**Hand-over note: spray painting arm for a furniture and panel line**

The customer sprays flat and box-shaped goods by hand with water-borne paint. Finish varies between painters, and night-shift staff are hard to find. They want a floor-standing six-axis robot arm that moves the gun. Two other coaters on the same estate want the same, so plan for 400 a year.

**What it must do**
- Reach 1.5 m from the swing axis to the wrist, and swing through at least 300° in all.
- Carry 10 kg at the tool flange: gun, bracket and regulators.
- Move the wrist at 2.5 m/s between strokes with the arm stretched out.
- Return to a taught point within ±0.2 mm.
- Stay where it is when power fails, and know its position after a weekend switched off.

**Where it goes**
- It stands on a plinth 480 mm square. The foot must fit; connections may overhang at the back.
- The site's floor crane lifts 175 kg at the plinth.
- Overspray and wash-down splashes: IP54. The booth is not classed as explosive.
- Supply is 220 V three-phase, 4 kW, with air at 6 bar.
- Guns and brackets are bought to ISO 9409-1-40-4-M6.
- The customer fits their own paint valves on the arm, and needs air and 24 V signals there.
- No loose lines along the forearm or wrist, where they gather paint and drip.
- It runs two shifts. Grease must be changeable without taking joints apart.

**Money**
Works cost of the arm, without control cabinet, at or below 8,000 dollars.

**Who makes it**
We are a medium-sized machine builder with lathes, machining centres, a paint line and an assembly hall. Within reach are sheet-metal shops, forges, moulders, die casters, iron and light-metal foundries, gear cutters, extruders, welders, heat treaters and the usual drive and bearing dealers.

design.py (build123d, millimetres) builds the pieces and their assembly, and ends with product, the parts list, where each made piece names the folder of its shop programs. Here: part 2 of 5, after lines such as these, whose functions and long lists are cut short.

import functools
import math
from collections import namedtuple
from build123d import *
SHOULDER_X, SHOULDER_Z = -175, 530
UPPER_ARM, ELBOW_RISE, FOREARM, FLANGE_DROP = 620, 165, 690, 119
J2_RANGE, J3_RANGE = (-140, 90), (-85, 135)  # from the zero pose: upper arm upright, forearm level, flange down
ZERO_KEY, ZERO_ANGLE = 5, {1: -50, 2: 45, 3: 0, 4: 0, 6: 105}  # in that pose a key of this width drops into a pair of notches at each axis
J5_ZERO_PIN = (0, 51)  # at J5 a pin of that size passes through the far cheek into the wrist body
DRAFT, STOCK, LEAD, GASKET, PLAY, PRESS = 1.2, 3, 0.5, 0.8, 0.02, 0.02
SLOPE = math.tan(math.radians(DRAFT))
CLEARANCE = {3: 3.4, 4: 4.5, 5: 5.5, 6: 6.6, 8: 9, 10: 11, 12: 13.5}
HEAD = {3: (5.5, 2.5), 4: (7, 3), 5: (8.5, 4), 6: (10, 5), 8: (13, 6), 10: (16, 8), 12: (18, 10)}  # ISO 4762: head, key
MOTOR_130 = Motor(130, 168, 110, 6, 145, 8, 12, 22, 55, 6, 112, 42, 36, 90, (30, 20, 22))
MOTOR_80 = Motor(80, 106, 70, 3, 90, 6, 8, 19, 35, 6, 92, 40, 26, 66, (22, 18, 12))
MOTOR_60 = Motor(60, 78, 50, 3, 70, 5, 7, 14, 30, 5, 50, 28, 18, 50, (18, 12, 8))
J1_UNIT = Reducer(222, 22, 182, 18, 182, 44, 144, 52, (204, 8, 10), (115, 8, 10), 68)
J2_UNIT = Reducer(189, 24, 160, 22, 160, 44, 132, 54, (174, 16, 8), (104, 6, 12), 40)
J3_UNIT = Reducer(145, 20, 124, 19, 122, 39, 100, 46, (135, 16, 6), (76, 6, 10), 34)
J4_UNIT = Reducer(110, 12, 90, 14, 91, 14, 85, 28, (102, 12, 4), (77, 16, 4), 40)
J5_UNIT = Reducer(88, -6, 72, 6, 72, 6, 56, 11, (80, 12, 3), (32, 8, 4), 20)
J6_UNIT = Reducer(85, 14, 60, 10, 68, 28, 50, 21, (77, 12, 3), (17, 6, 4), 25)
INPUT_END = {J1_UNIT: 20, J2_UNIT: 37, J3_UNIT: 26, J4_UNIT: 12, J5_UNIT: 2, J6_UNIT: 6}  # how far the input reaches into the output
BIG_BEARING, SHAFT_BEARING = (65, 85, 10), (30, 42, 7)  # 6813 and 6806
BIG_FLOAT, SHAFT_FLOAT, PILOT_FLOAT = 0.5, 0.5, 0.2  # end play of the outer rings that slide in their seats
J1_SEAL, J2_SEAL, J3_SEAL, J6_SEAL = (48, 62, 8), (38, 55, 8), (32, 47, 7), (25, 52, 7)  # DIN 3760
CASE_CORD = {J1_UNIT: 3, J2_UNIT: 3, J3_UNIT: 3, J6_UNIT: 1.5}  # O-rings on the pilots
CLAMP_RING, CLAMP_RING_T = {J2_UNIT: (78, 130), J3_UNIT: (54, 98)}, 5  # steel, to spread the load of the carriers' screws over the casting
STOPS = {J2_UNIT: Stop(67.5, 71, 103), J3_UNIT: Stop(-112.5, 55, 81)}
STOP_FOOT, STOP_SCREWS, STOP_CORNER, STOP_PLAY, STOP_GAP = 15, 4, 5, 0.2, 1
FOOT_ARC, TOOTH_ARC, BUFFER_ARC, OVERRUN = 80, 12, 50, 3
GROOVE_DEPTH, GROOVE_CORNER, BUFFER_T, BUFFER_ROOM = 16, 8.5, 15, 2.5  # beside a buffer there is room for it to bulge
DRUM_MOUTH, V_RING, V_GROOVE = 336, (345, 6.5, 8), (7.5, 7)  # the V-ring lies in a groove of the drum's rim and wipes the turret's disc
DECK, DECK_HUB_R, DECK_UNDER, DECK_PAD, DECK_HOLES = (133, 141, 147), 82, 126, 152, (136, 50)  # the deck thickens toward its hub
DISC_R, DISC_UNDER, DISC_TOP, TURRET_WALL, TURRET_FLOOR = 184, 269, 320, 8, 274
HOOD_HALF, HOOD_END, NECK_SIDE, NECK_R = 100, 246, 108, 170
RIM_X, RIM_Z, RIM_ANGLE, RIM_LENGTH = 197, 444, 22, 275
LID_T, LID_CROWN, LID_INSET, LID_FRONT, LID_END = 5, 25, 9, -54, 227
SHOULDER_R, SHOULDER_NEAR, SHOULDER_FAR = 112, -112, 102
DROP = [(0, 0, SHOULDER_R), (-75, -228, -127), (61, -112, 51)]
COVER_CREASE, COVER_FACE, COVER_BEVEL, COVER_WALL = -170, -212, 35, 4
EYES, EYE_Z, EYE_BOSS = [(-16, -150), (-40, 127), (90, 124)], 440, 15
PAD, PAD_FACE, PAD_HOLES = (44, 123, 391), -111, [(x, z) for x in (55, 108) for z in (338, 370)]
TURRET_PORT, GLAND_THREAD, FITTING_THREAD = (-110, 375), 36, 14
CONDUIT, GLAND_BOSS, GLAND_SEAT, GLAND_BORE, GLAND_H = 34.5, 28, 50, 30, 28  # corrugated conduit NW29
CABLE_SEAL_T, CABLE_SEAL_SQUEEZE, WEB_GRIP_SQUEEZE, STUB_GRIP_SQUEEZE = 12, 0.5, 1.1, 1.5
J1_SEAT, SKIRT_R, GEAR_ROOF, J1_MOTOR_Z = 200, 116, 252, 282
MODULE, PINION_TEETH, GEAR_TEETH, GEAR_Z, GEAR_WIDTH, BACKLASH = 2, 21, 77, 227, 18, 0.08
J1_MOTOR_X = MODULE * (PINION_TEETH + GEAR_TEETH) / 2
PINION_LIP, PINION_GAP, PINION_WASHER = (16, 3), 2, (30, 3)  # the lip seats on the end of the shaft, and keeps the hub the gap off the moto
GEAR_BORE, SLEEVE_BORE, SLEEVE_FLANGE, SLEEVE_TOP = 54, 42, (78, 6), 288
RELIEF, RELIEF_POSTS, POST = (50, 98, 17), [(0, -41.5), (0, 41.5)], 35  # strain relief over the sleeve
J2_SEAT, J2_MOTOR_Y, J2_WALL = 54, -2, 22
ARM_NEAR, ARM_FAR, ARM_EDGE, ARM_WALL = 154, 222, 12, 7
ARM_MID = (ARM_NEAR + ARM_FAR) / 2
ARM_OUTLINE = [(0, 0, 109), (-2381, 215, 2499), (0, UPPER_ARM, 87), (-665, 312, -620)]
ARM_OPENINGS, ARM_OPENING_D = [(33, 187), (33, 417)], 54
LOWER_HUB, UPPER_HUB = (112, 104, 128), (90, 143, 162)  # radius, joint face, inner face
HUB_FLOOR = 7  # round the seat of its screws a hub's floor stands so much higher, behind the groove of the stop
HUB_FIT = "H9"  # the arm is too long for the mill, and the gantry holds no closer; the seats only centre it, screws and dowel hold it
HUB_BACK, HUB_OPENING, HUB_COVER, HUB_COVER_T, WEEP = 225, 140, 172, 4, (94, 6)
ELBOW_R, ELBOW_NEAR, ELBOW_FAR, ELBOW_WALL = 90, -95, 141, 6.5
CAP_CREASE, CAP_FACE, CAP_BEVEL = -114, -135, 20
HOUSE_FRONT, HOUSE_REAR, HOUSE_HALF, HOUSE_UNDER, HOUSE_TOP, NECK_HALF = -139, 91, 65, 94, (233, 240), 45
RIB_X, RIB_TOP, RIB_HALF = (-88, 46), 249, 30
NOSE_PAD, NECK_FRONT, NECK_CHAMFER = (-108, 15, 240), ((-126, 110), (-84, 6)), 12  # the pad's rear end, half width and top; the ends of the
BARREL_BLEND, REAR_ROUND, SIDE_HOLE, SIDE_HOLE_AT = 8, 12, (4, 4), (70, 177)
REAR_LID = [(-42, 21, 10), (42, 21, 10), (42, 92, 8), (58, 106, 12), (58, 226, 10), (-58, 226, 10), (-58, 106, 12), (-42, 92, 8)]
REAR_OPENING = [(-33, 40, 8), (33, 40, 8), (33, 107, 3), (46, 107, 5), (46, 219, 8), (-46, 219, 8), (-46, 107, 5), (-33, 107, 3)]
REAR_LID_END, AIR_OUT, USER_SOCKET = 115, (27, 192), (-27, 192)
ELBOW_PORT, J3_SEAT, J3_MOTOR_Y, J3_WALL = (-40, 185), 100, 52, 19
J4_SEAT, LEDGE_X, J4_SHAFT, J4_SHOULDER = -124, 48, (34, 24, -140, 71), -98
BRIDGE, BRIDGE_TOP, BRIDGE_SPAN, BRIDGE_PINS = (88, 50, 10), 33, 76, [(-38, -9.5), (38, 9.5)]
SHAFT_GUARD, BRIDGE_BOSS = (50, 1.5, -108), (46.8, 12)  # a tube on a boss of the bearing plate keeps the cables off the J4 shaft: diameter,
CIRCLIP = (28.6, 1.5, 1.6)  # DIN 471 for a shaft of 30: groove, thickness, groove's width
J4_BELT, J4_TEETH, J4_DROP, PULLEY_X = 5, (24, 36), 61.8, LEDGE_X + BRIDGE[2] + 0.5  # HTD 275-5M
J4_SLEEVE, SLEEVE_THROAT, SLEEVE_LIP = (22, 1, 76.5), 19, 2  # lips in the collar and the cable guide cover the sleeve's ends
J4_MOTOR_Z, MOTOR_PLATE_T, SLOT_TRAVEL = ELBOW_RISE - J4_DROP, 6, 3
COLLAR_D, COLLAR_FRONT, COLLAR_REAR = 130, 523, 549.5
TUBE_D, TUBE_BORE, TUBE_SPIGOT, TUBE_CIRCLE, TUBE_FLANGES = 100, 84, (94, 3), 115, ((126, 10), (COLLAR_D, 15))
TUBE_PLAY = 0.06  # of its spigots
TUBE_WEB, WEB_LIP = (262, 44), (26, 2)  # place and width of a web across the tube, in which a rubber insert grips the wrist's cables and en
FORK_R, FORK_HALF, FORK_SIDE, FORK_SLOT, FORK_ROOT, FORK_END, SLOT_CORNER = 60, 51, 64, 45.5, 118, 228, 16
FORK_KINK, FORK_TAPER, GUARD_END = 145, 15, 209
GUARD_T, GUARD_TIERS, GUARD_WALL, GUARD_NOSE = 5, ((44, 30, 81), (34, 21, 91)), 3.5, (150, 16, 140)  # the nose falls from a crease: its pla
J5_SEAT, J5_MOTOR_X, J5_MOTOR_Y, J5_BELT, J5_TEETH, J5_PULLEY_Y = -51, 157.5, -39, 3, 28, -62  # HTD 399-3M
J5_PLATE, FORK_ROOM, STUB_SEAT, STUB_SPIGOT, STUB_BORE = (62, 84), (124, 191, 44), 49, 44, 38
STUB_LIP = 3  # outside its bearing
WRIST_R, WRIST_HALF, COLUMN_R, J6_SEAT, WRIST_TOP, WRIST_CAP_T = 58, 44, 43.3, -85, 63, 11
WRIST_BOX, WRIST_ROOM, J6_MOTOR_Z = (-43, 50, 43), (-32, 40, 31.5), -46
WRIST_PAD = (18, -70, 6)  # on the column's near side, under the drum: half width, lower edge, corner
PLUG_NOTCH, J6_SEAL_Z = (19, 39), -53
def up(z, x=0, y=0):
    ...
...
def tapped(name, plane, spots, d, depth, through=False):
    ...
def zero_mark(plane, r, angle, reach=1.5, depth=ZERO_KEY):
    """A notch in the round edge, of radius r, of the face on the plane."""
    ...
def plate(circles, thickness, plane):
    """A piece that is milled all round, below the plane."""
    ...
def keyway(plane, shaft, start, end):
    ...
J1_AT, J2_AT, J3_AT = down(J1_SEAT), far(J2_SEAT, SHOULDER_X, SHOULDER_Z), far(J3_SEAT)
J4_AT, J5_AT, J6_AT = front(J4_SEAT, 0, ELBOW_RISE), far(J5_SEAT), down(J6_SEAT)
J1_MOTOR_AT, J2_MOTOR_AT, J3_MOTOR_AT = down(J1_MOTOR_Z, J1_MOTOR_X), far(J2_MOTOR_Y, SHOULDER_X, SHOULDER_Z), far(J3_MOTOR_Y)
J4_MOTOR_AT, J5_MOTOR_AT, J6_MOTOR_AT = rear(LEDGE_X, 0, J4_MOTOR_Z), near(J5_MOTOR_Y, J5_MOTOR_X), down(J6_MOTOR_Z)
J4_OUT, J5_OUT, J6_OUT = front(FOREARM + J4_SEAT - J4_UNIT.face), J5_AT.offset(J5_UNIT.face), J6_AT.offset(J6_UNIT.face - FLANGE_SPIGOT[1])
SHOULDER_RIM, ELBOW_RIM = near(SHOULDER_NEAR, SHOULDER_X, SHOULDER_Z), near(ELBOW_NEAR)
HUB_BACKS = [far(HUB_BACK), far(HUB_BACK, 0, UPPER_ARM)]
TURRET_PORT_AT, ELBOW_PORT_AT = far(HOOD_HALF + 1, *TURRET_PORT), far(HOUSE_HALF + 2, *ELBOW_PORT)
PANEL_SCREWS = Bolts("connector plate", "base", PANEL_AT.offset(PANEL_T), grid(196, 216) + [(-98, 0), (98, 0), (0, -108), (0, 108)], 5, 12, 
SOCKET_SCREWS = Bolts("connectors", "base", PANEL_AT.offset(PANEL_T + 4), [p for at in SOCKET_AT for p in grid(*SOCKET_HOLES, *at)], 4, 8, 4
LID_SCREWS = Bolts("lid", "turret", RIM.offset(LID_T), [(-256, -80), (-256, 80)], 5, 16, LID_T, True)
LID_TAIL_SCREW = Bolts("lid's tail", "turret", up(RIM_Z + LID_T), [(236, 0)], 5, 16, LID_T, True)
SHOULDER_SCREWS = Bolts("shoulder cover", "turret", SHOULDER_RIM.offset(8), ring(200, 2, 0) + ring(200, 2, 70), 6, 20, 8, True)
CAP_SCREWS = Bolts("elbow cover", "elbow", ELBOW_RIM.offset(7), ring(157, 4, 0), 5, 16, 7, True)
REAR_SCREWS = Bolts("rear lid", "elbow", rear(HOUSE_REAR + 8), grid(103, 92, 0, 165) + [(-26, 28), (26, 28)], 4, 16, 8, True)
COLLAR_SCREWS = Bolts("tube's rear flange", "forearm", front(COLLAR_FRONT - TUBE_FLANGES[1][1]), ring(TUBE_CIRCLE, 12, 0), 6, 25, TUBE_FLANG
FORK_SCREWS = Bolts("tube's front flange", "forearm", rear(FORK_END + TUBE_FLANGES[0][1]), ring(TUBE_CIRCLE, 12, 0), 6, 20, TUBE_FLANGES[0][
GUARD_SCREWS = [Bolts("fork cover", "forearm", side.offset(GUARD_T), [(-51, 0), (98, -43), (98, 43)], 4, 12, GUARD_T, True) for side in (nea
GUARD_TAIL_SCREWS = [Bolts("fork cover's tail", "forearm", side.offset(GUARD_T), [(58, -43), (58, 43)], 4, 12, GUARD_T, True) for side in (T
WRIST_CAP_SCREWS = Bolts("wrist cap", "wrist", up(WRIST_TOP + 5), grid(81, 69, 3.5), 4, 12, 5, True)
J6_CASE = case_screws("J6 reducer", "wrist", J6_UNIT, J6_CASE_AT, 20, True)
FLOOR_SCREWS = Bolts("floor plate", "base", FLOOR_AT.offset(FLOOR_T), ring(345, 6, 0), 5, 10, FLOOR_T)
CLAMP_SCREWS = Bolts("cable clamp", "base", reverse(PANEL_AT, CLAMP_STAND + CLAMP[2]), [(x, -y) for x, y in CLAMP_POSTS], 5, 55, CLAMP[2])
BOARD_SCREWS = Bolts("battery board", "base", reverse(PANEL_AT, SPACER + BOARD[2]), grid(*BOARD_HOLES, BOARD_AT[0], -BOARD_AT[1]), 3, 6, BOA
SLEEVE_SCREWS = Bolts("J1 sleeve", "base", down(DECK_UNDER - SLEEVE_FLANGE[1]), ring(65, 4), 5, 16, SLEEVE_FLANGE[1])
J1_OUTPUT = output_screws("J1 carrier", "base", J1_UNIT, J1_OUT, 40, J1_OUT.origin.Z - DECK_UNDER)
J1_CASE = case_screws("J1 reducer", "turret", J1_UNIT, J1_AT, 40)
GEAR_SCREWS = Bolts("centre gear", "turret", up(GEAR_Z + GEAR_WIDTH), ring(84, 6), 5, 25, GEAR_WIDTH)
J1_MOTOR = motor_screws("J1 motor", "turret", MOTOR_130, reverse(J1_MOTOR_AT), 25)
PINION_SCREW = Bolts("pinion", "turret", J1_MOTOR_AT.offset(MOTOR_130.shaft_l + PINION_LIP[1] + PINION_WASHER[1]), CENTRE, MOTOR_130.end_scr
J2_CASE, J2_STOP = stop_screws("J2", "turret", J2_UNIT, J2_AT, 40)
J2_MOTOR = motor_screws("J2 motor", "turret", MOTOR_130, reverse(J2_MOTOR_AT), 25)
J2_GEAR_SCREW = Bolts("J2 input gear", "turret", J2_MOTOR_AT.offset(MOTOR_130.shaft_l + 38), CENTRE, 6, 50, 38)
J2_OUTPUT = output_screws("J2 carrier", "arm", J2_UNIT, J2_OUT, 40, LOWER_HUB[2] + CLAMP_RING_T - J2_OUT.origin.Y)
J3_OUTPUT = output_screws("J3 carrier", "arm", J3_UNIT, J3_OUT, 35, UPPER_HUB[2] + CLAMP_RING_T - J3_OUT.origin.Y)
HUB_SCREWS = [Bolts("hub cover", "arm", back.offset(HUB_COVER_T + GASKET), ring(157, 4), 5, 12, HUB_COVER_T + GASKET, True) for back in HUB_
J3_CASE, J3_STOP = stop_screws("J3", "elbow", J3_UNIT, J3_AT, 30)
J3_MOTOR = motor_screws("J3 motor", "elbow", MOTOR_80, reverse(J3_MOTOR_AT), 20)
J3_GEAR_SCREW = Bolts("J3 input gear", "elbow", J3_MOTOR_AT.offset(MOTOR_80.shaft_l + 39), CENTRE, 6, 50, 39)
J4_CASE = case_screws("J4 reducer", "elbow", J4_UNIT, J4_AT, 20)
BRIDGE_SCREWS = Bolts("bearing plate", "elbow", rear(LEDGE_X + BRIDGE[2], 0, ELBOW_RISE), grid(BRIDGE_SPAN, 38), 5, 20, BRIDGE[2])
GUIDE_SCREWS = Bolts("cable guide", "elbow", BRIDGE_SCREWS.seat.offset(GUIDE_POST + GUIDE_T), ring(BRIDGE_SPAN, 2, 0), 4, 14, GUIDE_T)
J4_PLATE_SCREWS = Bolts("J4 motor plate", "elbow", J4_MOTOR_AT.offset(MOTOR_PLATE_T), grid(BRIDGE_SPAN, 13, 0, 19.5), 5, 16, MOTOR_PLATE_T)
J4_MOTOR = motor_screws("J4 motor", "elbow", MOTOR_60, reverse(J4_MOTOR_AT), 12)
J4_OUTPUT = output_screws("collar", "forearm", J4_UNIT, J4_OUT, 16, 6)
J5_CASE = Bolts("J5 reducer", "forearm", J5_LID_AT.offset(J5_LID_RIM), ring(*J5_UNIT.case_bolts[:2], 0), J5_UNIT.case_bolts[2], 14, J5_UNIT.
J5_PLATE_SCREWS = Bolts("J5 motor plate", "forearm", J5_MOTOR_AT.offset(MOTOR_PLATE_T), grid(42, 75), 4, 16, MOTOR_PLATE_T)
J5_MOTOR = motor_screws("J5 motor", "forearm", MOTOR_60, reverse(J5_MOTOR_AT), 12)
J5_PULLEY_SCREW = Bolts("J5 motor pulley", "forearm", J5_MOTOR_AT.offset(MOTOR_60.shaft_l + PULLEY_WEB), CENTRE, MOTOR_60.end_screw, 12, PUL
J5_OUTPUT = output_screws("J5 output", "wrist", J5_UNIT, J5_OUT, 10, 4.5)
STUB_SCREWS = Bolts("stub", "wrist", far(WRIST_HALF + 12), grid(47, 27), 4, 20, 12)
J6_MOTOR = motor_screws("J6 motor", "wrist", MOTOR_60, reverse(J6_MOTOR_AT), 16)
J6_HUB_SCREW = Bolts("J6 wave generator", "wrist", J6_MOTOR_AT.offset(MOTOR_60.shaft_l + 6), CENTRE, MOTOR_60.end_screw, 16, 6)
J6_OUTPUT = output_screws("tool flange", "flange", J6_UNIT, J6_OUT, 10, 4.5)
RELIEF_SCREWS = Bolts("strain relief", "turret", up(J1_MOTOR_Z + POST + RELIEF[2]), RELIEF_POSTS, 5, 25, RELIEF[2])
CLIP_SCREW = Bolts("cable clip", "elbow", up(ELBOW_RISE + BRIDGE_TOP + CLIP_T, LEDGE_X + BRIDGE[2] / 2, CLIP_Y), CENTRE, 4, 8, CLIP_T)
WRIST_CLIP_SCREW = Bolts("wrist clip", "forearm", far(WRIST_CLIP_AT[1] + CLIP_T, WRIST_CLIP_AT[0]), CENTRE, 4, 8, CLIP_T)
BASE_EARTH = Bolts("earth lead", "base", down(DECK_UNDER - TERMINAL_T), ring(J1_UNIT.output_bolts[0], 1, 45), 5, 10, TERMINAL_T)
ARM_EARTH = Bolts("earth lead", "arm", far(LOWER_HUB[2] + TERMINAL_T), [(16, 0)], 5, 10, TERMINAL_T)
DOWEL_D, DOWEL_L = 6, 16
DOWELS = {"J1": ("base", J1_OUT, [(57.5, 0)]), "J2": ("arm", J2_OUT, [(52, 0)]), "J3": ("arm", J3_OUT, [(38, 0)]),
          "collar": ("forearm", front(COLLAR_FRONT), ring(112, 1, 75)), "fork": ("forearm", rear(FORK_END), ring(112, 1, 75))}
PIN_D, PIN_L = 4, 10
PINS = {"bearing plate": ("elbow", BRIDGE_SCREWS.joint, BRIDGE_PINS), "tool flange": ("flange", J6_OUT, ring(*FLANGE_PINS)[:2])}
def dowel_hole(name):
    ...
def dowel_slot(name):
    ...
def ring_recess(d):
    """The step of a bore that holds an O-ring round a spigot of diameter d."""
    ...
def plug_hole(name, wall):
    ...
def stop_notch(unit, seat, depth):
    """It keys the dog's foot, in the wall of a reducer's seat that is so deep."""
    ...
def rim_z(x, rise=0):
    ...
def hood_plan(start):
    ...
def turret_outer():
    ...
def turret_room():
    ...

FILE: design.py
@piece
def make_turret():
    with BuildPart() as turret:
        add(turret_outer())
        add(turret_room(), mode=Mode.SUBTRACT)
        # J1, from below
        face_off("face of the skirt", J1_AT, [(0, 0, SKIRT_R)])
        band("running face of the V-ring", down(DISC_UNDER), DRUM_MOUTH - 4, 2 * DISC_R + 8, 16)
        zero_mark(down(DISC_UNDER), DISC_R, -ZERO_ANGLE[1], 0.5)
        roof, (_, outer, width) = GEAR_ROOF - J1_SEAT, BIG_BEARING
        bore("seats of the J1 reducer and bearing", J1_AT, (J1_UNIT.pilot, roof, "H7"), (outer, roof + 1 + width + BIG_FLOAT, "H7"), (outer - 7, roof + width + 4), (J1_SEAL[0] + 4, J1_MOTOR_Z - J1_SEAT), cord=CASE_CORD[J1_UNIT])
        J1_CASE.tap()
        # J1, from above
        pocket("pad of the J1 motor", up(J1_MOTOR_Z), oblong(-44, J1_MOTOR_X + 66, -70, 70, 26), 4)
        bore("seat of the J1 motor", reverse(J1_MOTOR_AT), ring_recess(MOTOR_130.pilot), (MOTOR_130.pilot, MOTOR_130.pilot_h + 1, "H7"), (54, MOTOR_130.shaft_l + PINION_SCREW.grip + PINION_SCREW.d + 3))
        bore("seat of the sleeve's seal", up(J1_MOTOR_Z), (J1_SEAL[1], J1_SEAL[2], "H7"))
        J1_MOTOR.tap()
        tapped("threads for the posts", up(J1_MOTOR_Z), RELIEF_POSTS, RELIEF_SCREWS.d, 10)
        for name in ("J1 fill", "J1 vent"):
            plug_hole(name, J1_MOTOR_Z - GEAR_ROOF)
        spot_face("seats of the lifting eyes", up(EYE_Z), EYES, 22, 8)
        tapped("threads for the lifting eyes", up(EYE_Z), EYES, 8, 16)
        pocket("flat of the rim", up(RIM_Z), oblong(RIM_X, HOOD_END + 24, -120, 120, 11), 30)
        LID_TAIL_SCREW.tap(through=14)
        pocket("slope of the rim", RIM, oblong(-RIM_LENGTH, 0, -124, 124, 11), 12)
        LID_SCREWS.tap(through=14)
        # J2
        face_off("rim of the shoulder", SHOULDER_RIM, DROP, 6)
        SHOULDER_SCREWS.tap()
        face = reverse(J2_MOTOR_AT)
        bore("seat of the J2 motor", face, (172, 0), (MOTOR_130.pilot, MOTOR_130.pilot_h + 1, "H7"), (J2_SEAL[1], MOTOR_130.pilot_h + 1 + J2_SEAL[2], "H7"), (J2_SEAL[1] - 8, J2_WALL), above=STOCK)
        J2_MOTOR.tap()
        plug_hole("J2 fill", J2_WALL)
        tapped("threads of the accessory pad", near(PAD_FACE), PAD_HOLES, 6, 11)
        mouth, depth = far(SHOULDER_FAR, SHOULDER_X, SHOULDER_Z), SHOULDER_FAR - J2_SEAT
        band("end of the shoulder", mouth, 180, 2 * SHOULDER_R + 2, 6)
        bore("seat of the J2 reducer", mouth, (J2_UNIT.outer + 2, depth), (J2_UNIT.pilot, depth + J2_UNIT.rear + 2, "H7"), cord=CASE_CORD[J2_UNIT])
        J2_CASE.tap()
        J2_STOP.tap()
        stop_notch(J2_UNIT, J2_AT, depth)
        zero_mark(mouth, SHOULDER_R - SHOULDER_FAR * SLOPE, -ZERO_ANGLE[2])
        spot_face("seat of the gland", TURRET_PORT_AT, CENTRE, GLAND_SEAT, 4)
        tapped("thread of the gland", TURRET_PORT_AT, CENTRE, GLAND_THREAD, TURRET_WALL + 1, through=True)
    return turret.part


def roof(rise, kink=RIM_X):
    """All that lies below the rim raised by rise."""
    return prism(near(0), profile([(-90, 380), (270, 380), (270, rim_z(kink, rise)), (kink, rim_z(kink, rise)), (-90, rim_z(-90, rise))]), -130, 130)


def lid_crown(inset):
    with BuildPart() as crown:
        x0, half = LID_FRONT + 3, HOOD_HALF - LID_INSET
        plan = corners([(x0 + 30, -half, 9), (100, -half, 1), (100, half, 1), (x0 + 30, half, 9), (x0 + 28, 66, 9), (x0, 62, 9), (x0, -62, 9), (x0 + 28, -66, 9)])
        add(drafted(up(RIM_Z - 4), outline([plan[0], (LID_END - half, 0, half), *plan[3:]], inset - 1), 150))
        add(prism(RIM, profile(grid(800, 400)), LID_CROWN * math.cos(math.radians(RIM_ANGLE)) - inset, 200), mode=Mode.SUBTRACT)
        fillet(crown.faces().filter_by(RIM)[0].edges(), 6 - inset)
    return crown.part


@functools.cache
def turret_lid_outer():
    with BuildPart() as body:
        add(drafted(up(RIM_Z - 2), outline(hood_plan(LID_FRONT - 2)), 140) & roof(LID_T + 1.5))
        add(lid_crown(0))
        add(roof(-2), mode=Mode.SUBTRACT)
    return body.part


def turret_lid_room():
    return lid_crown(COVER_WALL)


@piece
def make_turret_lid():
    with BuildPart() as lid:
        add(turret_lid_outer())
        add(turret_lid_room(), mode=Mode.SUBTRACT)
        face_off("slope of the rim", reverse(RIM), oblong(-RIM_LENGTH, 0, -HOOD_HALF, HOOD_HALF, 14), 6)
        face_off("flat of the rim", down(RIM_Z), oblong(RIM_X - 10, HOOD_END, -HOOD_HALF, HOOD_HALF, 14), 6)
        LID_SCREWS.clear(sunk=3)
        LID_TAIL_SCREW.clear(sunk=3)
    return lid.part


def bevelled(circles, inset, start, crease, face, bevel):
    """A cover from y = start: drafted up to the crease, then drawn in by bevel to its face."""
    wall = drafted(near(start), outline(circles, 2.5 + inset), start - crease - inset / 3)
    lip = 2.5 + inset + (start - crease - inset / 3) * SLOPE
    taper = math.degrees(math.atan2(bevel - 2.5 - (start - crease) * SLOPE, crease - face))
    return wall.fuse(drafted(near(crease + inset / 3), outline(circles, lip), crease - face - inset * 2 / 3, 3, taper))


def screw_pocket(spot, r):
    x, z = spot
    return outline([(x, z, r), (x * 1.25, z * 1.25, r + 2)])


@functools.cache
def cover_outer(shoulder):
    circles, rim, crease, face, bevel, screws = COVERS[shoulder]
    with BuildPart() as body:
        add(bevelled(circles, 0, rim - GASKET + 2, crease, face, bevel))
        for spot in screws.spots:
            add(drafted(near(face - 1), screw_pocket(spot, HEAD[screws.d][0] / 2 + 2.5 + (rim - face) * SLOPE / 2), face - rim + screws.grip, 0, DRAFT), mode=Mode.SUBTRACT)
    return body.part


@functools.cache
def cover_room(shoulder):
    circles, rim, crease, face, bevel, screws = COVERS[shoulder]
    with BuildPart() as room:
        add(bevelled(circles, COVER_WALL, rim - GASKET + 2, crease, face, bevel))
        for spot in screws.spots:
            add(prism(near(0), screw_pocket(spot, HEAD[screws.d][0] / 2 + 2.5 + COVER_WALL + (rim - face) * SLOPE / 2), -rim - 5, -face), mode=Mode.SUBTRACT)
    return room.part


COVERS = {True: (DROP, SHOULDER_NEAR, COVER_CREASE, COVER_FACE, COVER_BEVEL, SHOULDER_SCREWS), False: ([(0, 0, ELBOW_R)], ELBOW_NEAR, CAP_CREASE, CAP_FACE, CAP_BEVEL, CAP_SCREWS)}


def motor_cover(shoulder):
    circles, rim, _, _, _, screws = COVERS[shoulder]
    with BuildPart() as cover:
        add(cover_outer(shoulder))
        add(cover_room(shoulder), mode=Mode.SUBTRACT)
        face_off("rim", far(rim - GASKET), [(x, -y, r) for x, y, r in circles[::-1]], 6)
        spot_face("seats of the screws", near(rim - screws.grip), screws.spots, HEAD[screws.d][0] + 1, 2)
        drilled("screw holes", near(rim - screws.grip), screws.spots, CLEARANCE[screws.d], screws.grip)
    return cover.part


@piece
def make_shoulder_cover():
    return motor_cover(True)


@piece
def make_elbow_cover():
    return motor_cover(False)


# ---- Upper arm
@functools.cache
def upper_arm_outer():
    with BuildPart() as body:
        add(slab(near(ARM_MID), outline(ARM_OUTLINE), ARM_MID - ARM_NEAR, ARM_FAR - ARM_MID, ARM_EDGE))
        for z, (r, face, _) in ((0, LOWER_HUB), (UPPER_ARM, UPPER_HUB)):
            start, end = face - STOCK, HUB_BACK + 2
            hub = [(0, start), (r - (ARM_MID - start) * SLOPE, start), (r, ARM_MID), (r - (end - ARM_MID) * SLOPE, end, 4 if z else 14), (0, end)]
            add(turned(Plane((0, 0, z), (0, 0, 1 if z else -1), (0, 1, 0)), hub))
            flare = turned(Plane((0, 0, z), (0, 0, 1 if z else -1), (0, 1, 0)), [(r - 4, ARM_NEAR - 10.5), (r - 1.5, ARM_NEAR - 10.5), (r - 0.8, ARM_NEAR + 0.1, 9), (r + 12, ARM_NEAR + 0.3), (r + 12, ARM_NEAR + 9), (r - 4, ARM_NEAR + 9)])
            add(flare & drafted(near(ARM_MID), outline(ARM_OUTLINE, 5), 60))
    return body.part


@functools.cache
def upper_arm_room():
    with BuildPart() as room:
        add(prism(near(0), outline(ARM_OUTLINE, ARM_WALL + 0.5), -ARM_NEAR - ARM_WALL, ARM_WALL - ARM_FAR, 6))
        for z in (245, 360, 490):
            rib = prism(up(z), profile(grid(400, 100, 0, ARM_MID)), -3, 3) - prism(near(0), outline(ARM_OUTLINE, ARM_WALL + 12), -ARM_NEAR - ARM_WALL - 8, ARM_WALL + 8 - ARM_FAR)
            add(rib, mode=Mode.SUBTRACT)
        for z, (r, _, inner), unit in ((0, LOWER_HUB, J2_UNIT), (UPPER_ARM, UPPER_HUB, J3_UNIT)):
            seat, floor = unit.output / 2, inner + HUB_FLOOR
            add(rod(far(0, 0, z), 2 * r - 6, 90, floor), mode=Mode.SUBTRACT)
            add(turned(far(0, 0, z), [(0, inner + 2), (seat - 7, inner + 2), (seat - 2, floor), (r - 11, floor, 5), (r - 11, HUB_BACK - 14, 3), (HUB_OPENING / 2, HUB_BACK - 14),
                                      (HUB_OPENING / 2, HUB_BACK + 2), (0, HUB_BACK + 2)]))
        for x, z in ARM_OPENINGS:
            r = ARM_OPENING_D / 2
            add(turned(near(ARM_NEAR, x, z), [(0, -12), (r, -12), (r, -0.2, 4), (r + 6, 0.1), (0, 0.1)]))
    return room.part


def buffer_angles(unit):
    """Where the middles of a stop's two buffers lie in the arm, seen from the near side."""
    stop, (low, high) = STOPS[unit], J2_RANGE if unit is J2_UNIT else (-J3_RANGE[1], -J3_RANGE[0])
    beyond = OVERRUN + (TOOTH_ARC + BUFFER_ARC) / 2
    return low - beyond - stop.angle, high + beyond - stop.angle


def stop_groove(unit):
    stop, (first, last) = STOPS[unit], buffer_angles(unit)
    return sector(stop.inner - STOP_GAP, stop.outer + STOP_GAP, first - BUFFER_ARC / 2, last + BUFFER_ARC / 2, GROOVE_CORNER)


@piece
def make_upper_arm():
    with BuildPart() as arm:
        add(upper_arm_outer())
        add(upper_arm_room(), mode=Mode.SUBTRACT)
        hubs = zip((0, UPPER_ARM), (LOWER_HUB, UPPER_HUB), (J2_UNIT, J3_UNIT), (J2_OUTPUT, J3_OUTPUT), HUB_SCREWS, ("J2", "J3"))
        for z, (r, face, inner), unit, screws, cover, name in hubs:
            face_off(f"back of the {name} hub", far(HUB_BACK, 0, z), [(0, 0, r)], 4)
            cover.tap(through=14)
            pocket(f"seat of the {name} screws", far(inner, 0, z), [(0, 0, unit.output / 2)], HUB_FLOOR + 2)
            wall = screws.grip - CLAMP_RING_T
            drilled(f"holes for the {screws.name}", far(inner, 0, z), screws.spots, CLEARANCE[screws.d], wall)
            plug_hole(f"{name} drain", wall)
            face_off(f"face of the {name} hub", near(face, 0, z), [(0, 0, r)], 6)
            bore(f"seat of the {name} carrier", near(face, 0, z), (unit.output, screws.joint.origin.Y - face, HUB_FIT))
            dowel_slot(name)
            pocket(f"groove of the {name} stop", near(face + GROOVE_DEPTH, 0, z), stop_groove(unit), GROOVE_DEPTH)
            zero_mark(near(face, 0, z), r - (ARM_MID - face) * SLOPE, ZERO_ANGLE[int(name[1])])
        ARM_EARTH.tap()
        drilled("weep hole", HUB_BACKS[0], [(0, WEEP[0])], WEEP[1], 15)
    return arm.part


# ---- Elbow housing
def house(inset, start, end):
    """The box round the J4 axis, with its front corners turned off to the collar."""
    def section(x):
        top = HOUSE_TOP[0] + (HOUSE_TOP[1] - HOUSE_TOP[0]) * (x - HOUSE_FRONT) / (HOUSE_REAR - HOUSE_FRONT) - inset
        half, under, k = HOUSE_HALF - inset, HOUSE_UNDER + inset, inset * 0.55
        side = [(half - 13 + k, under + 1.3, 4), (half, under + 15 - k, 4), (half, top - 9 + k, 4), (half - 8 + k, top - 1.4, 4)]
        return profile([(0, under), *side, (0, top), *((-y, z, r) for y, z, r in side[::-1])]).moved(rear(x).location).outer_wire()
    nose = COLLAR_D / 2 + 1 - inset * 1.1
    cone = turned(rear(0, 0, ELBOW_RISE), [(0, -160), (nose - 0.5, -160), (nose, HOUSE_FRONT), (nose + 50, HOUSE_FRONT + 105), (nose + 50, 120), (0, 120)])
    return Solid.make_loft([section(start), section(end)], True) & cone


def neck_side(end):
    (_, top), (_, foot) = NECK_FRONT
    return corners([*((x, z, 9) for x, z in NECK_FRONT), (end, foot, 9), (end, top, 9)])


def neck_chamfers(inset):
    """What is taken off the two front corners of the neck."""
    top, foot = (Vector(x, 0, z) for x, z in NECK_FRONT)
    size, over = NECK_CHAMFER + inset * math.sqrt(2), 10
    wedges = [[(side * (NECK_HALF - size - over), -over), (side * (NECK_HALF + over), -over), (side * (NECK_HALF + over), size + over)] for side in (-1, 1)]
    return [prism(Plane(top, (0, 1, 0), foot - top), profile(wedge), -over, (foot - top).length + over) for wedge in wedges]

@functools.cache
def elbow_housing_outer():
    end, start, mouth, seat, floor = HOUSE_REAR + STOCK, ELBOW_NEAR - STOCK, ELBOW_FAR + STOCK, J3_SEAT + STOCK, J3_MOTOR_Y + J3_WALL
    neck = slab(near(0), outline(neck_side(end + 20)), NECK_HALF, NECK_HALF, 4).cut(*neck_chamfers(0))
    with BuildPart() as barrel:
        add(neck)
        add(turned(Plane((0, 0, 0), (0, 0, -1), (0, 1, 0)), [(0, start), (ELBOW_R + start * SLOPE, start), (ELBOW_R, 0), (ELBOW_R - mouth * SLOPE, mouth),
                                                            (71, mouth), (69.5, seat, 3), (59.5, seat, 2), (58, floor, 4), (0, floor)]))
        fillet(barrel.edges(Select.NEW).filter_by(GeomType.CIRCLE), BARREL_BLEND)
    with BuildPart() as body:
        add(house(0, HOUSE_FRONT - 10, end + 10) & prism(up(0), outline(oblong(-200, end + 1, -HOUSE_HALF - 0.3, HOUSE_HALF + 0.3, REAR_ROUND)), 0, 300))
        add(barrel.part)
        nose, bevel = HOUSE_FRONT - STOCK - 1, HOUSE_TOP[1] - 7
        add(slab(near(0), profile([(nose, -100), (end, -100), (end, bevel), (end - 20, bevel + 20), (nose, bevel + 20)]), 150, 150), mode=Mode.INTERSECT)
        for x in RIB_X:
            add(slab(near(0), outline(oblong(x - 7, x + 7, 225, RIB_TOP + 2, 3)), RIB_HALF, RIB_HALF, 2))
        pad_end, pad_half, pad_top = NOSE_PAD
        add(slab(near(0), outline(oblong(HOUSE_FRONT - STOCK, pad_end, ELBOW_RISE + COLLAR_D / 2 - 6, pad_top, 2.5)), pad_half, pad_half, 2))
        add(drafted(far(HOUSE_HALF - 3, *ELBOW_PORT), outline([(0, 0, GLAND_BOSS)]), 7, 0, 10))
    return body.part


@functools.cache
def elbow_housing_room():
    w = ELBOW_WALL
    with BuildPart() as room:
        add(house(w, J4_SEAT + 16, HOUSE_REAR - 12))
        add(prism(near(0), outline(neck_side(HOUSE_REAR - 12 + w + 1), w + 1), w - NECK_HALF, NECK_HALF - w).cut(*neck_chamfers(w)))
        add(turned(far(0), [(0, ELBOW_NEAR - STOCK), (ELBOW_R - w - 2.5, ELBOW_NEAR - STOCK), (ELBOW_R - w - 1, J3_MOTOR_Y - STOCK, 5), (0, J3_MOTOR_Y - STOCK)]))
        for x, z in CAP_SCREWS.spots:
            add(prism(ELBOW_RIM, outline([(x, z, 7), (x * 1.1, z * 1.1, 10)]), -22, 10), mode=Mode.SUBTRACT)
        for y in (-47, 47):
            add(prism(rear(LEDGE_X), outline(centred(30, 83, 4, y, 150.5)), -10, 2), mode=Mode.SUBTRACT)
        add(rod(J4_AT, J4_UNIT.pilot - 6, -20, STOCK))
        add(rod(J4_AT, J4_UNIT.outer - 4, STOCK, J4_SEAT - HOUSE_FRONT + STOCK + 1))
        add(prism(rear(HOUSE_REAR), outline(corners(REAR_OPENING)), -20, STOCK + 1))
    return room.part


@piece
def make_elbow_housing():
    with BuildPart() as housing:
        add(elbow_housing_outer())
        add(elbow_housing_room(), mode=Mode.SUBTRACT)
        # J3
        face_off("rim of the barrel", ELBOW_RIM, [(0, 0, ELBOW_R)], 6)
        CAP_SCREWS.tap()
        spot_face("small hole in the side", near(SIDE_HOLE[1] - HOUSE_HALF), [SIDE_HOLE_AT], *SIDE_HOLE)
        bore("seat of the J3 motor", reverse(J3_MOTOR_AT), (114, 0), (MOTOR_80.pilot, MOTOR_80.pilot_h + 1, "H7"), (J3_SEAL[1], MOTOR_80.pilot_h + 1 + J3_SEAL[2], "H7"), (J3_SEAL[1] - 8, J3_WALL), above=STOCK)
        J3_MOTOR.tap()
        plug_hole("J3 fill", J3_WALL)
        face_off("end of the barrel", far(ELBOW_FAR), [(0, 0, ELBOW_R)], 6)
        depth = ELBOW_FAR - J3_SEAT
        bore("seat of the J3 reducer", far(ELBOW_FAR), (J3_UNIT.outer + 2, depth), (J3_UNIT.pilot, depth + J3_UNIT.rear + 2, "H7"), cord=CASE_CORD[J3_UNIT])
        J3_CASE.tap()
        J3_STOP.tap()
        stop_notch(J3_UNIT, J3_AT, depth)
        zero_mark(far(ELBOW_FAR), ELBOW_R - ELBOW_FAR * SLOPE, -ZERO_ANGLE[3])
        spot_face("seat of the gland", ELBOW_PORT_AT, CENTRE, GLAND_SEAT, 4)
        tapped("thread of the gland", ELBOW_PORT_AT, CENTRE, GLAND_THREAD, ELBOW_WALL + 2, through=True)
        # J4
        nose, depth = front(HOUSE_FRONT, 0, ELBOW_RISE), J4_SEAT - HOUSE_FRONT
        face_off("nose", nose, [(0, 0, NOSE_PAD[2] - ELBOW_RISE - 3)])
        bore("seat of the J4 reducer", nose, (J4_UNIT.outer + 2, depth), (J4_UNIT.pilot, depth + 16, "H7"))
        J4_CASE.tap()
        zero_mark(nose, COLLAR_D / 2, -ZERO_ANGLE[4])
        face_off("rear face", rear(HOUSE_REAR), oblong(-HOUSE_HALF, HOUSE_HALF, 4, HOUSE_TOP[1], 8))
        REAR_SCREWS.tap(through=12)
        pocket("ledges", rear(LEDGE_X), oblong(-45.5, 45.5, 107.5, 204, 5.1), 4)
        BRIDGE_SCREWS.tap(through=10)
        reamed("pin holes for the bearing plate", BRIDGE_SCREWS.joint, BRIDGE_PINS, PIN_D - PRESS, PIN_L / 2)
        J4_PLATE_SCREWS.tap(through=10)
        face_off("tops of the ribs", up(RIB_TOP), oblong(RIB_X[0] - 8, RIB_X[1] + 8, -RIB_HALF, RIB_HALF, 6), 4)
        tapped("threads for the paint valves", up(RIB_TOP), [(x, y) for x in RIB_X for y in (-18, 18)], 6, 10)
    return housing.part


def lid_notch(spot):
    y, z = spot
    return [(y, z, 4.5), (*((y * 1.2, z) if z > 100 else (y, z - 10)), 5.5)]


@functools.cache
def elbow_lid_outer():
    start = HOUSE_REAR + GASKET - 2
    with BuildPart() as body:
        add(drafted(rear(start), outline(corners(REAR_LID)), REAR_LID_END - start, 4, 9))
    return body.part


@functools.cache
def elbow_lid_room():
    with BuildPart() as room:
        add(drafted(rear(HOUSE_REAR + GASKET - 2), outline(corners(REAR_LID), COVER_WALL + 0.3), REAR_LID_END - COVER_WALL - HOUSE_REAR - GASKET + 2, 0, 9))
        add([prism(rear(HOUSE_REAR), outline(lid_notch(spot), -3.5), -5, 30) for spot in REAR_SCREWS.spots], mode=Mode.SUBTRACT)
    return room.part


@piece
def make_elbow_lid():
    with BuildPart() as lid:
        add(elbow_lid_outer())
        add(elbow_lid_room(), mode=Mode.SUBTRACT)
        face_off("rim", front(HOUSE_REAR + GASKET), [(y, -z, r) for y, z, r in corners(REAR_LID)[::-1]], 6)
        for spot in REAR_SCREWS.spots:
            pocket("notch for a screw", REAR_SCREWS.seat, lid_notch(spot), 17)
        REAR_SCREWS.clear()
        for name, spot in (("air fitting", AIR_OUT), ("user socket", USER_SOCKET)):
            spot_face(f"seat of the {name}", rear(REAR_LID_END - 0.5), [spot], 21, 2)
            tapped(f"thread of the {name}", rear(REAR_LID_END - 0.5), [spot], FITTING_THREAD, COVER_WALL, through=True)
    return lid.part


# ---- Forearm tube
@functools.cache
def forearm_tube_outer():
    (d0, t0), (d1, t1), spigot = *TUBE_FLANGES, TUBE_SPIGOT[1] + 2
    with BuildPart() as body:
        add(rod(rear(0), TUBE_D + 4, FORK_END, COLLAR_FRONT))
        for d, x0, x1 in ((d0, FORK_END - spigot - 1, FORK_END + t0 + 3), (d1, COLLAR_FRONT - t1 - 3, COLLAR_FRONT + spigot + 1)):
            add(rod(rear(0), d + 4, x0 - 1, x1 + 1) & slab(up(0), profile(grid(x1 - x0, 200, (x0 + x1) / 2)), 70, 70))
    return body.part


def tube_web():
    """It stands upright, so that the core passes on both sides of it."""
    x, width = TUBE_WEB
    return prism(up(0), outline(oblong(x, x + CABLE_SEAL_T + WEB_LIP[1], -width / 2, width / 2, 3)), -TUBE_D, TUBE_D) & rod(rear(0), TUBE_BORE + 2, FORK_END, COLLAR_FRONT)


def forearm_tube_room():
    return rod(rear(0), TUBE_BORE, FORK_END - 10, COLLAR_FRONT + 10) - tube_web()


def tube_profile():
    (d0, t0), (d1, t1), (spigot, height), c = *TUBE_FLANGES, TUBE_SPIGOT, LEAD
    r, s, x0, x1 = TUBE_D / 2, (spigot - TUBE_PLAY) / 2, FORK_END, COLLAR_FRONT
    return [(s - c, x0 - height), (s, x0 - height + c), (s, x0), (d0 / 2 - c, x0), (d0 / 2, x0 + c), (d0 / 2, x0 + t0 - c), (d0 / 2 - c, x0 + t0), (r + 1, x0 + t0), (r, x0 + t0 + 1),
            (r, x1 - t1 - 1), (r + 1, x1 - t1), (d1 / 2 - c, x1 - t1), (d1 / 2, x1 - t1 + c), (d1 / 2, x1 - c), (d1 / 2 - c, x1), (s, x1), (s, x1 + height - c), (s - c, x1 + height)]


@piece
def make_forearm_tube():
    points = tube_profile()
    with BuildPart() as tube:
        add(turned(rear(0), [(TUBE_BORE / 2, points[0][1]), *points, (TUBE_BORE / 2, points[-1][1])]))
        add(tube_web())
        bore("seat of the cable grip", front(TUBE_WEB[0]), (GLAND_BORE, CABLE_SEAL_T), (WEB_LIP[0], CABLE_SEAL_T + WEB_LIP[1]))
        for screws, name in ((FORK_SCREWS, "fork"), (COLLAR_SCREWS, "collar")):
            drilled(f"holes for the {screws.name}", reverse(screws.joint), screws.spots, CLEARANCE[screws.d], screws.grip)
            dowel_slot(name)
    return tube.part


# ---- Wrist fork
def taper_y(x, side=FORK_SIDE):
    return side - max(x - FORK_KINK, 0) * math.tan(math.radians(FORK_TAPER))


@functools.cache
def fork_outer():
    side, end, r = FORK_SIDE + STOCK, FORK_END + STOCK + 0.5, TUBE_FLANGES[0][0] / 2
    slot, root = FORK_SLOT - STOCK, FORK_ROOT - STOCK
    half = [(-70, slot), (-70, side), (FORK_KINK, side), (GUARD_END, taper_y(GUARD_END, side)), (GUARD_END, 70), (end, 70)]
    plan = [(root, slot, SLOT_CORNER - STOCK), *half, *((x, -y) for x, y in half[::-1]), (root, -slot, SLOT_CORNER - STOCK)]
    with BuildPart() as body:
        add(prism(near(0), outline(keyhole(FORK_R, FORK_HALF, GUARD_END + 3, corner=2)), -80, 80))
        add(turned(rear(0), [(0, 170), (FORK_HALF - 1.5, 170), (r, GUARD_END + 3), (r, end + 2), (0, end + 2)]))
        add(prism(rear(0), profile(grid(200, 200)), GUARD_END, 260) - rod(rear(0), 2 * r + 0.02, GUARD_END, 260), mode=Mode.SUBTRACT)
        add(slab(up(0), profile(plan[::-1]), 70, 70), mode=Mode.INTERSECT)
    return body.part


@functools.cache
def fork_room():
    x0, x1, half = FORK_ROOM
    with BuildPart() as room:
        add(prism(near(0), outline(oblong(x0, x1, -half, half, 6)), -75, 75))
        for x, z in J5_PLATE_SCREWS.spots:
            add(prism(J5_MOTOR_AT, outline(centred(26, 24, 3, x * 1.15, z * 1.17)), -12, 2), mode=Mode.SUBTRACT)
        add(prism(near(0), outline(oblong(30, x0 + 12, -33, 33, 8)), -J5_SEAT, 75))
        add(prism(far(0), outline(oblong(50, x0 + 12, -33, 33, 8)), -J5_SEAT, 75))
        add(drafted(WRIST_CLIP_SCREW.joint.offset(-2), outline(centred(11, 11, 3)), 3), mode=Mode.SUBTRACT)
        add(rod(rear(0), 82, x1 - 10, FORK_END + STOCK + 1))
    return room.part


def fork_eye_core():
    return rod(near(0), 64, -75, 75)


@piece
def make_fork():
    with BuildPart() as fork:
        add(fork_outer())
        add([fork_room(), fork_eye_core()], mode=Mode.SUBTRACT)
        for name, half in (("upper", up(-LEAD)), ("lower", down(LEAD))):
            pocket(f"{name} half of the slot", half, oblong(-FORK_R - 2 * SLOT_CORNER, FORK_ROOT, -FORK_SLOT, FORK_SLOT, SLOT_CORNER), FORK_R + 2)
        for side, taper, screws, tail in zip((near(-FORK_SIDE), far(FORK_SIDE)), (TAPER, FAR_TAPER), GUARD_SCREWS, GUARD_TAIL_SCREWS):
            face_off("cheek", side, keyhole(FORK_R, FORK_HALF, FORK_KINK + 16), 6)
            screws.tap()
            pocket("taper of the cheek", taper, oblong(-26, 66.5, -76, 76, 11), 24)
            tail.tap()
        depth = FORK_SIDE + J5_SEAT
        bore("seat of the J5 reducer", near(-FORK_SIDE), (J5_UNIT.outer + 2, depth), (J5_UNIT.nose_d, FORK_SIDE - FORK_SLOT, "H7"))
        J5_CASE.tap(through=-J5_SEAT - FORK_SLOT)
        pocket("ledges of the motor plate", near(J5_MOTOR_Y), centred(J5_PLATE[0] + SLOT_TRAVEL + 1, J5_PLATE[1] + 3, 6, J5_MOTOR_X), 4)
        J5_PLATE_SCREWS.tap(through=12)
        bore("seat of the J5 bearing", far(FORK_SIDE), (BIG_BEARING[1], FORK_SIDE - STUB_SEAT + BIG_FLOAT, "H7"), (BIG_BEARING[1] - 7, FORK_SIDE - FORK_SLOT))
        reamed("zero hole", far(FORK_SIDE), [J5_ZERO_PIN], ZERO_KEY, FORK_SIDE - FORK_SLOT, through=True)
        pocket("seat of the clip", WRIST_CLIP_SCREW.joint, centred(12, 12, 3), 3)
        WRIST_CLIP_SCREW.tap()
        face_off("flange", rear(FORK_END), [(0, 0, TUBE_FLANGES[0][0] / 2)], 8)
        bore("seat of the tube", rear(FORK_END), (TUBE_SPIGOT[0], TUBE_SPIGOT[1] + 1, "H7"))
        FORK_SCREWS.tap()
        dowel_hole("fork")
    return fork.part


def beside_fork(side):
    """All that lies nearer the middle than the cheek's face moved to side."""
    return prism(up(0), profile([(-80, 0), (-80, -side), (FORK_KINK, -side), (230, -taper_y(230, side)), (230, 0)]), -80, 80)


def guard_tiers(inset):
    start, (crease, angle, radius) = FORK_SIDE - 22, GUARD_NOSE
    with BuildPart() as tiers:
        for (r, half, top), lean, end in zip(GUARD_TIERS, (8, 14), (GUARD_END + 8, GUARD_END)):
            base = start if lean < 10 else FORK_SIDE
            grow = (top - 5 - base) * math.tan(math.radians(lean))
            add(drafted(near(-base), outline(keyhole(r, half, end + 10, 20), inset - grow), top - inset - base, 4 - inset * 0.6, lean))
        fillet(tiers.edges(Select.NEW).filter_by(lambda e: abs(e.center().Y + GUARD_TIERS[0][2] - inset) < 0.01), 2 + inset)
        x, y = crease - radius * math.sin(math.radians(angle)), radius * math.cos(math.radians(angle)) - GUARD_TIERS[1][2]
        add(prism(up(0), profile(grid(radius, radius, x + radius / 2, -radius / 2)), -60, 60) - rod(up(0), 2 * (radius - inset), -60, 60, (x, y)), mode=Mode.SUBTRACT)
        add(drafted(near(-start + 1), profile([(-90, -90), (GUARD_END - 0.5 - inset * 1.6, -90), (GUARD_END - 0.5 - inset * 1.6, 90), (-90, 90)]), 60), mode=Mode.INTERSECT)
    return tiers.part


@functools.cache
def fork_cover_outer():
    with BuildPart() as body:
        add(drafted(near(22 - FORK_SIDE), outline(keyhole(FORK_R + 0.3, FORK_HALF + 0.2, GUARD_END - 0.2, corner=5)), 32) & beside_fork(FORK_SIDE + GUARD_T + 0.8))
        add(guard_tiers(0))
        add(beside_fork(FORK_SIDE - 2), mode=Mode.SUBTRACT)
    return body.part


@functools.cache
def fork_cover_room():
    return guard_tiers(GUARD_WALL)


@piece
def make_fork_cover():
    with BuildPart() as cover:
        add(fork_cover_outer())
        add(fork_cover_room(), mode=Mode.SUBTRACT)
        pocket("flat of the rim", far(-FORK_SIDE), oblong(-76, FORK_KINK, -72, 72, 11), 24)
        pocket("taper of the rim", reverse(TAPER), oblong(0, 84, -72, 72, 11), 8)
        GUARD_SCREWS[0].clear(sunk=2)
        GUARD_TAIL_SCREWS[0].clear(sunk=2)
    return cover.part


# ---- Wrist body
@functools.cache
def wrist_body_outer():
    (x0, x1, half), side, top, under = WRIST_BOX, WRIST_HALF + 2, WRIST_TOP + STOCK, J6_SEAT - STOCK
    with BuildPart() as body:
        add(rod(up(0), 2 * COLUMN_R, under - 5, -10) & slab(near(0), profile(grid(200, 200, 0, under + 100)), 60, 60))
        add(turned(Plane((0, 0, 0), (0, 0, 1), (0, 1, 0)), [(0, -side), (WRIST_R - side * SLOPE, -side), (WRIST_R, 0), (WRIST_R - side * SLOPE, side), (0, side)]))
        pad_half, pad_end, corner = WRIST_PAD
        add(drafted(near(10 - WRIST_HALF), outline(oblong(-pad_half, pad_half, pad_end, 0, corner)), side + 10 - WRIST_HALF))
        add(prism(up(0), outline(oblong(x0 - 3, x1 + 5, -half, half, 7)), 10, top + 2) & slab(near(0), profile([(x0 - 1, 0), (x1 + 4, 0), (x1 + 4, top - 12), (x1 + 0.5, top), (x0 - 1, top)]), 60, 60))
    return body.part


def wrist_opening():
    """The far side has a notch for the motor's plugs and their cables."""
    (x0, x1, half), (side, back) = WRIST_ROOM, PLUG_NOTCH
    return corners([(x0, -half, 9), (x1, -half, 14), (x1, half, 14), (side + 1, half, 3), (side - 1, back, 3), (1 - side, back, 3), (-side - 1, half, 3), (x0, half, 9)])


@functools.cache
def wrist_body_room():
    with BuildPart() as room:
        add(prism(up(0), outline(wrist_opening()), J6_MOTOR_Z + 2, WRIST_TOP + STOCK + 1))
        add(prism(near(0), profile([(-WRIST_ROOM[0], J6_MOTOR_Z), (50, J6_MOTOR_Z), (50, -12), (-WRIST_ROOM[0], -34)]), -50, 50), mode=Mode.SUBTRACT)
        add(prism(near(0), outline([(0, 0, WRIST_R - 7)]), -29, 29, 4) & prism(up(0), profile(grid(200, 200)), J6_MOTOR_Z + 10, 50))
        add(rod(up(0), 44, J6_SEAT - STOCK - 1, J6_MOTOR_Z + 3))
    return room.part


@piece
def make_wrist_body():
    x0, x1, half = WRIST_ROOM
    with BuildPart() as body:
        add(wrist_body_outer())
        add(wrist_body_room(), mode=Mode.SUBTRACT)
        face_off("top", up(WRIST_TOP), oblong(*WRIST_BOX[:2], -WRIST_BOX[2], WRIST_BOX[2], 7), 8)
        WRIST_CAP_SCREWS.tap()
        pocket("seat of the J6 motor", up(J6_MOTOR_Z), oblong(x0 + 0.5, -x0 - 0.5, 0.3 - half, half - 0.3, 10.1), 4)
        face_off("face of the column", J6_AT, [(0, 0, COLUMN_R)], 8)
        height = J6_MOTOR_Z - J6_SEAT
        seal = J6_SEAL_Z - J6_SEAT
        bore("seats of the J6 reducer, seal and motor", J6_AT, (J6_UNIT.pilot, seal - J6_SEAL[2], "H7"), (J6_SEAL[1], seal, "H7"), (MOTOR_60.pilot, height, "H7"), cord=CASE_CORD[J6_UNIT])
        J6_CASE.tap()
        zero_mark(J6_AT, COLUMN_R, -ZERO_ANGLE[6], 0.5)
        spot_face("reliefs under the motor's threads", down(J6_MOTOR_Z - 12), J6_MOTOR.spots, 5.5, height - 12)
        tapped("threads for the J6 motor", down(J6_MOTOR_Z - 12), J6_MOTOR.spots, J6_MOTOR.d, 12, through=True)
        face_off("near side", near(-WRIST_HALF), [(0, 0, WRIST_R), (0, -WRIST_R, WRIST_PAD[0])], 6)
        bore("seat of the J5 output", near(-WRIST_HALF), (J5_UNIT.output, WRIST_HALF + J5_OUT.origin.Y, "H7"))
        face_off("far side", far(WRIST_HALF), [(0, 0, WRIST_R)], 6)
        bore("seat of the stub", far(WRIST_HALF), (STUB_SPIGOT, WRIST_HALF - half + 1, "H7"))
        STUB_SCREWS.tap(through=WRIST_HALF - half)
        reamed("zero hole", far(WRIST_HALF), [J5_ZERO_PIN], ZERO_KEY, 5)
        J5_OUTPUT.clear(sunk=5)
    return body.part


@piece
def make_wrist_cap():
    (x0, x1, half), under = WRIST_BOX, WRIST_TOP + GASKET
    with BuildPart() as cap:
        plate(oblong(x0, x1, -half, half, 7), WRIST_CAP_T, down(under))
        chamfer(cap.faces().sort_by(Axis.Z)[-1].edges(), 3)
        CUTS.append(Cut("chamfer", "chamfer of the top", up(under + WRIST_CAP_T), CENTRE, dict(face=outline(oblong(x0, x1, -half, half, 7)), size=3)))
        pocket("room for the cables", down(under + WRIST_CAP_T - 4), oblong(x0 + 11, x1 - 11, 9 - half, half - 9, 10.5), WRIST_CAP_T)
        for x, y in WRIST_CAP_SCREWS.spots:
            out = (x + math.copysign(8, x), y + math.copysign(8, y), 6)
            pocket("seat of a screw", WRIST_CAP_SCREWS.seat, [(x, y, 4.5), out], WRIST_CAP_T)
        WRIST_CAP_SCREWS.clear()
    return cap.part


# ---- Turned pieces, along z from the face that seats
def eased(points, c=LEAD):
    """The profile with a chamfer at each point that has a third word."""
    out = []
    for before, p, after in zip(points[-1:] + points[:-1], points, points[1:] + points[:1]):
        at = Vector(*p[:2])
        out += [tuple(at + (Vector(*q[:2]) - at).normalized() * c)[:2] for q in (before, after)] if len(p) > 2 else [p]
    return out


def turn(outside, inside):
    """Outside and inside as (radius, z) points with z rising; a third word asks for a chamfer."""
    points = eased(outside + inside[::-1])
    count = len(outside) + sum(len(p) > 2 for p in outside)
    add(turned(Plane.XY, points))
    CUTS.append(Cut("turn", "profile", Plane.XY, CENTRE, dict(outside=points[:count], inside=points[count:][::-1])))


def cut_teeth(teeth, start, end):
    blank = rod(Plane.XY, MODULE * (teeth + 4), start, end)
    add(blank - prism(Plane.XY, gear_outline(teeth), start, end), mode=Mode.SUBTRACT)


@piece
def make_centre_gear():
    tip, hub, seat = MODULE * (GEAR_TEETH + 2) / 2, (BIG_BEARING[0] + 0.01) / 2, GEAR_ROOF + 1 - GEAR_Z
    with BuildPart() as gear:
        turn([(tip, 0), (tip, GEAR_WIDTH), (hub + 3, GEAR_WIDTH), (hub + 3, seat), (hub, seat), (hub, seat + BIG_BEARING[2], "c")],
             [(GEAR_BORE / 2, 0, "c"), (GEAR_BORE / 2, seat + BIG_BEARING[2], "c")])
        cut_teeth(GEAR_TEETH, 0, GEAR_WIDTH)
        drilled("screw holes", down(0), GEAR_SCREWS.spots, CLEARANCE[GEAR_SCREWS.d], GEAR_WIDTH)
    return gear.part


PINION_Z = J1_MOTOR_Z - MOTOR_130.shaft_l - PINION_LIP[1]

PINION_LENGTH = J1_MOTOR_Z - MOTOR_130.pilot_h - PINION_GAP - PINION_Z


@piece
def make_pinion():
    tip, r, width = MODULE * (PINION_TEETH + 2) / 2, (MOTOR_130.shaft + PLAY) / 2, GEAR_Z + GEAR_WIDTH + 1 - PINION_Z
    hole, lip = PINION_LIP
    with BuildPart() as pinion:
        turn([(tip, 0), (tip, width), (18, width), (18, PINION_LENGTH, "c")], [(hole / 2, 0, "c"), (hole / 2, lip), (r, lip), (r, PINION_LENGTH, "c")])
        cut_teeth(PINION_TEETH, 0, width)
        keyway(Plane.XY, MOTOR_130.shaft, 0, PINION_LENGTH)
    return pinion.part


@piece
def make_j1_sleeve():
    (d, t), r, top = SLEEVE_FLANGE, (J1_SEAL[0] - PLAY) / 2, SLEEVE_TOP - DECK_UNDER
    with BuildPart() as sleeve:
        turn([(d / 2, -t, "c"), (d / 2, 0, "c"), (r, 0), (r, top - 3), (r - 1, top)], [(SLEEVE_BORE / 2, -t, "c"), (SLEEVE_BORE / 2, top, "c")])
        drilled("screw holes", down(-t), SLEEVE_SCREWS.spots, CLEARANCE[SLEEVE_SCREWS.d], t)
    return sleeve.part


SHAFT_FLAT, PULLEY_WIDTH = 1.2, 12
CIRCLIP_X = J4_SEAT - INPUT_END[J4_UNIT]


@piece
def make_j4_shaft():
    (d, hole, start, end), r, shoulder, (groove, _, width) = J4_SHAFT, (SHAFT_BEARING[0] - PLAY) / 2, LEDGE_X, CIRCLIP
    seat, step = (SHAFT_BEARING[0] + 0.01) / 2, shoulder + SHAFT_BEARING[2]  # k5
    with BuildPart() as shaft:
        turn([(r, start, "c"), (r, J4_SHOULDER), (d / 2, J4_SHOULDER), (d / 2, shoulder), (seat, shoulder), (seat, step), (r, step + 3), (r, end, "c")], [(hole / 2, start, "c"), (hole / 2, end, "c")])
        add(turned(up(CIRCLIP_X - width / 2), grid(2, width, groove / 2 + 1)), mode=Mode.SUBTRACT)
        pocket("driving flat", rear(r - SHAFT_FLAT), oblong(-12, 12, start - 5, J4_SHOULDER - 0.5, 3.1), 2)
        pocket("flat for the set screw", rear(r - SHAFT_FLAT, 0, PULLEY_X + PULLEY_WIDTH / 2), centred(24, 7, 3.1), 2)
    return shaft.part


J4_SLEEVE_START = COLLAR_FRONT + TUBE_SPIGOT[1] + 1 + SLEEVE_LIP
J4_SLEEVE_LENGTH = FOREARM + J4_SLEEVE[2] - J4_SLEEVE_START
SHAFT_GUARD_LENGTH = LEDGE_X - SHAFT_GUARD[2]


def drawn_tube(d, wall, length):
    with BuildPart() as tube:
        with BuildSketch():
            Circle(d / 2)
            Circle(d / 2 - wall, mode=Mode.SUBTRACT)
        extrude(amount=length)
    return tube.part


def make_j4_sleeve():
    return drawn_tube(*J4_SLEEVE[:2], J4_SLEEVE_LENGTH)


def make_shaft_guard():
    return drawn_tube(*SHAFT_GUARD[:2], SHAFT_GUARD_LENGTH)


@piece
def make_collar():
    r, length, recess, seat = COLLAR_D / 2, COLLAR_REAR - COLLAR_FRONT, TUBE_SPIGOT[1] + 1, J4_OUT.origin.X - COLLAR_FRONT
    spigot, output, hole, relief = TUBE_SPIGOT[0] / 2, J4_UNIT.output / 2, (J4_SLEEVE[0] + 0.05) / 2, J4_UNIT.outer / 2
    with BuildPart() as collar:
        turn([(r, 0, "c"), (r, length, "c")],
             [(spigot, 0, "c"), (spigot, recess), (SLEEVE_THROAT / 2, recess, "c"), (SLEEVE_THROAT / 2, recess + SLEEVE_LIP), (hole, recess + SLEEVE_LIP), (hole, seat, "c"),
              (output, seat), (output, length - 3, "c"), (relief, length - 3), (relief, length)])
        tapped("threads for the tube", down(0), COLLAR_SCREWS.spots, COLLAR_SCREWS.d, COLLAR_SCREWS.depth)
        reamed("dowel hole", down(0), DOWELS["collar"][2], DOWEL_D - PRESS, DOWEL_L / 2)
        spot_face("seats of the screws", down(seat - J4_OUTPUT.grip), J4_OUTPUT.spots, HEAD[J4_OUTPUT.d][0] + 1, seat - J4_OUTPUT.grip - recess)
        drilled("screw holes", down(seat - J4_OUTPUT.grip), J4_OUTPUT.spots, CLEARANCE[J4_OUTPUT.d], J4_OUTPUT.grip)
        zero_mark(up(length), r, ZERO_ANGLE[4])
    return collar.part


@piece
def make_stub():
    spigot, r, lip = (STUB_SPIGOT - PLAY) / 2, (BIG_BEARING[0] + 0.01) / 2, STUB_SEAT + BIG_BEARING[2] - WRIST_HALF
    with BuildPart() as stub:
        turn([(spigot, -4, "c"), (spigot, 0), (r, 0, "c"), (r, lip), (r + 2.5, lip), (r + 2.5, lip + STUB_LIP, "c")], [(STUB_BORE / 2, -4, "c"), (STUB_BORE / 2, lip + STUB_LIP, "c")])
        spot_face("seats of the screws", up(STUB_SCREWS.grip), STUB_SCREWS.spots, HEAD[STUB_SCREWS.d][0] + 1, lip + STUB_LIP - STUB_SCREWS.grip)
        drilled("screw holes", up(STUB_SCREWS.grip), STUB_SCREWS.spots, CLEARANCE[STUB_SCREWS.d], STUB_SCREWS.grip)
    return stub.part
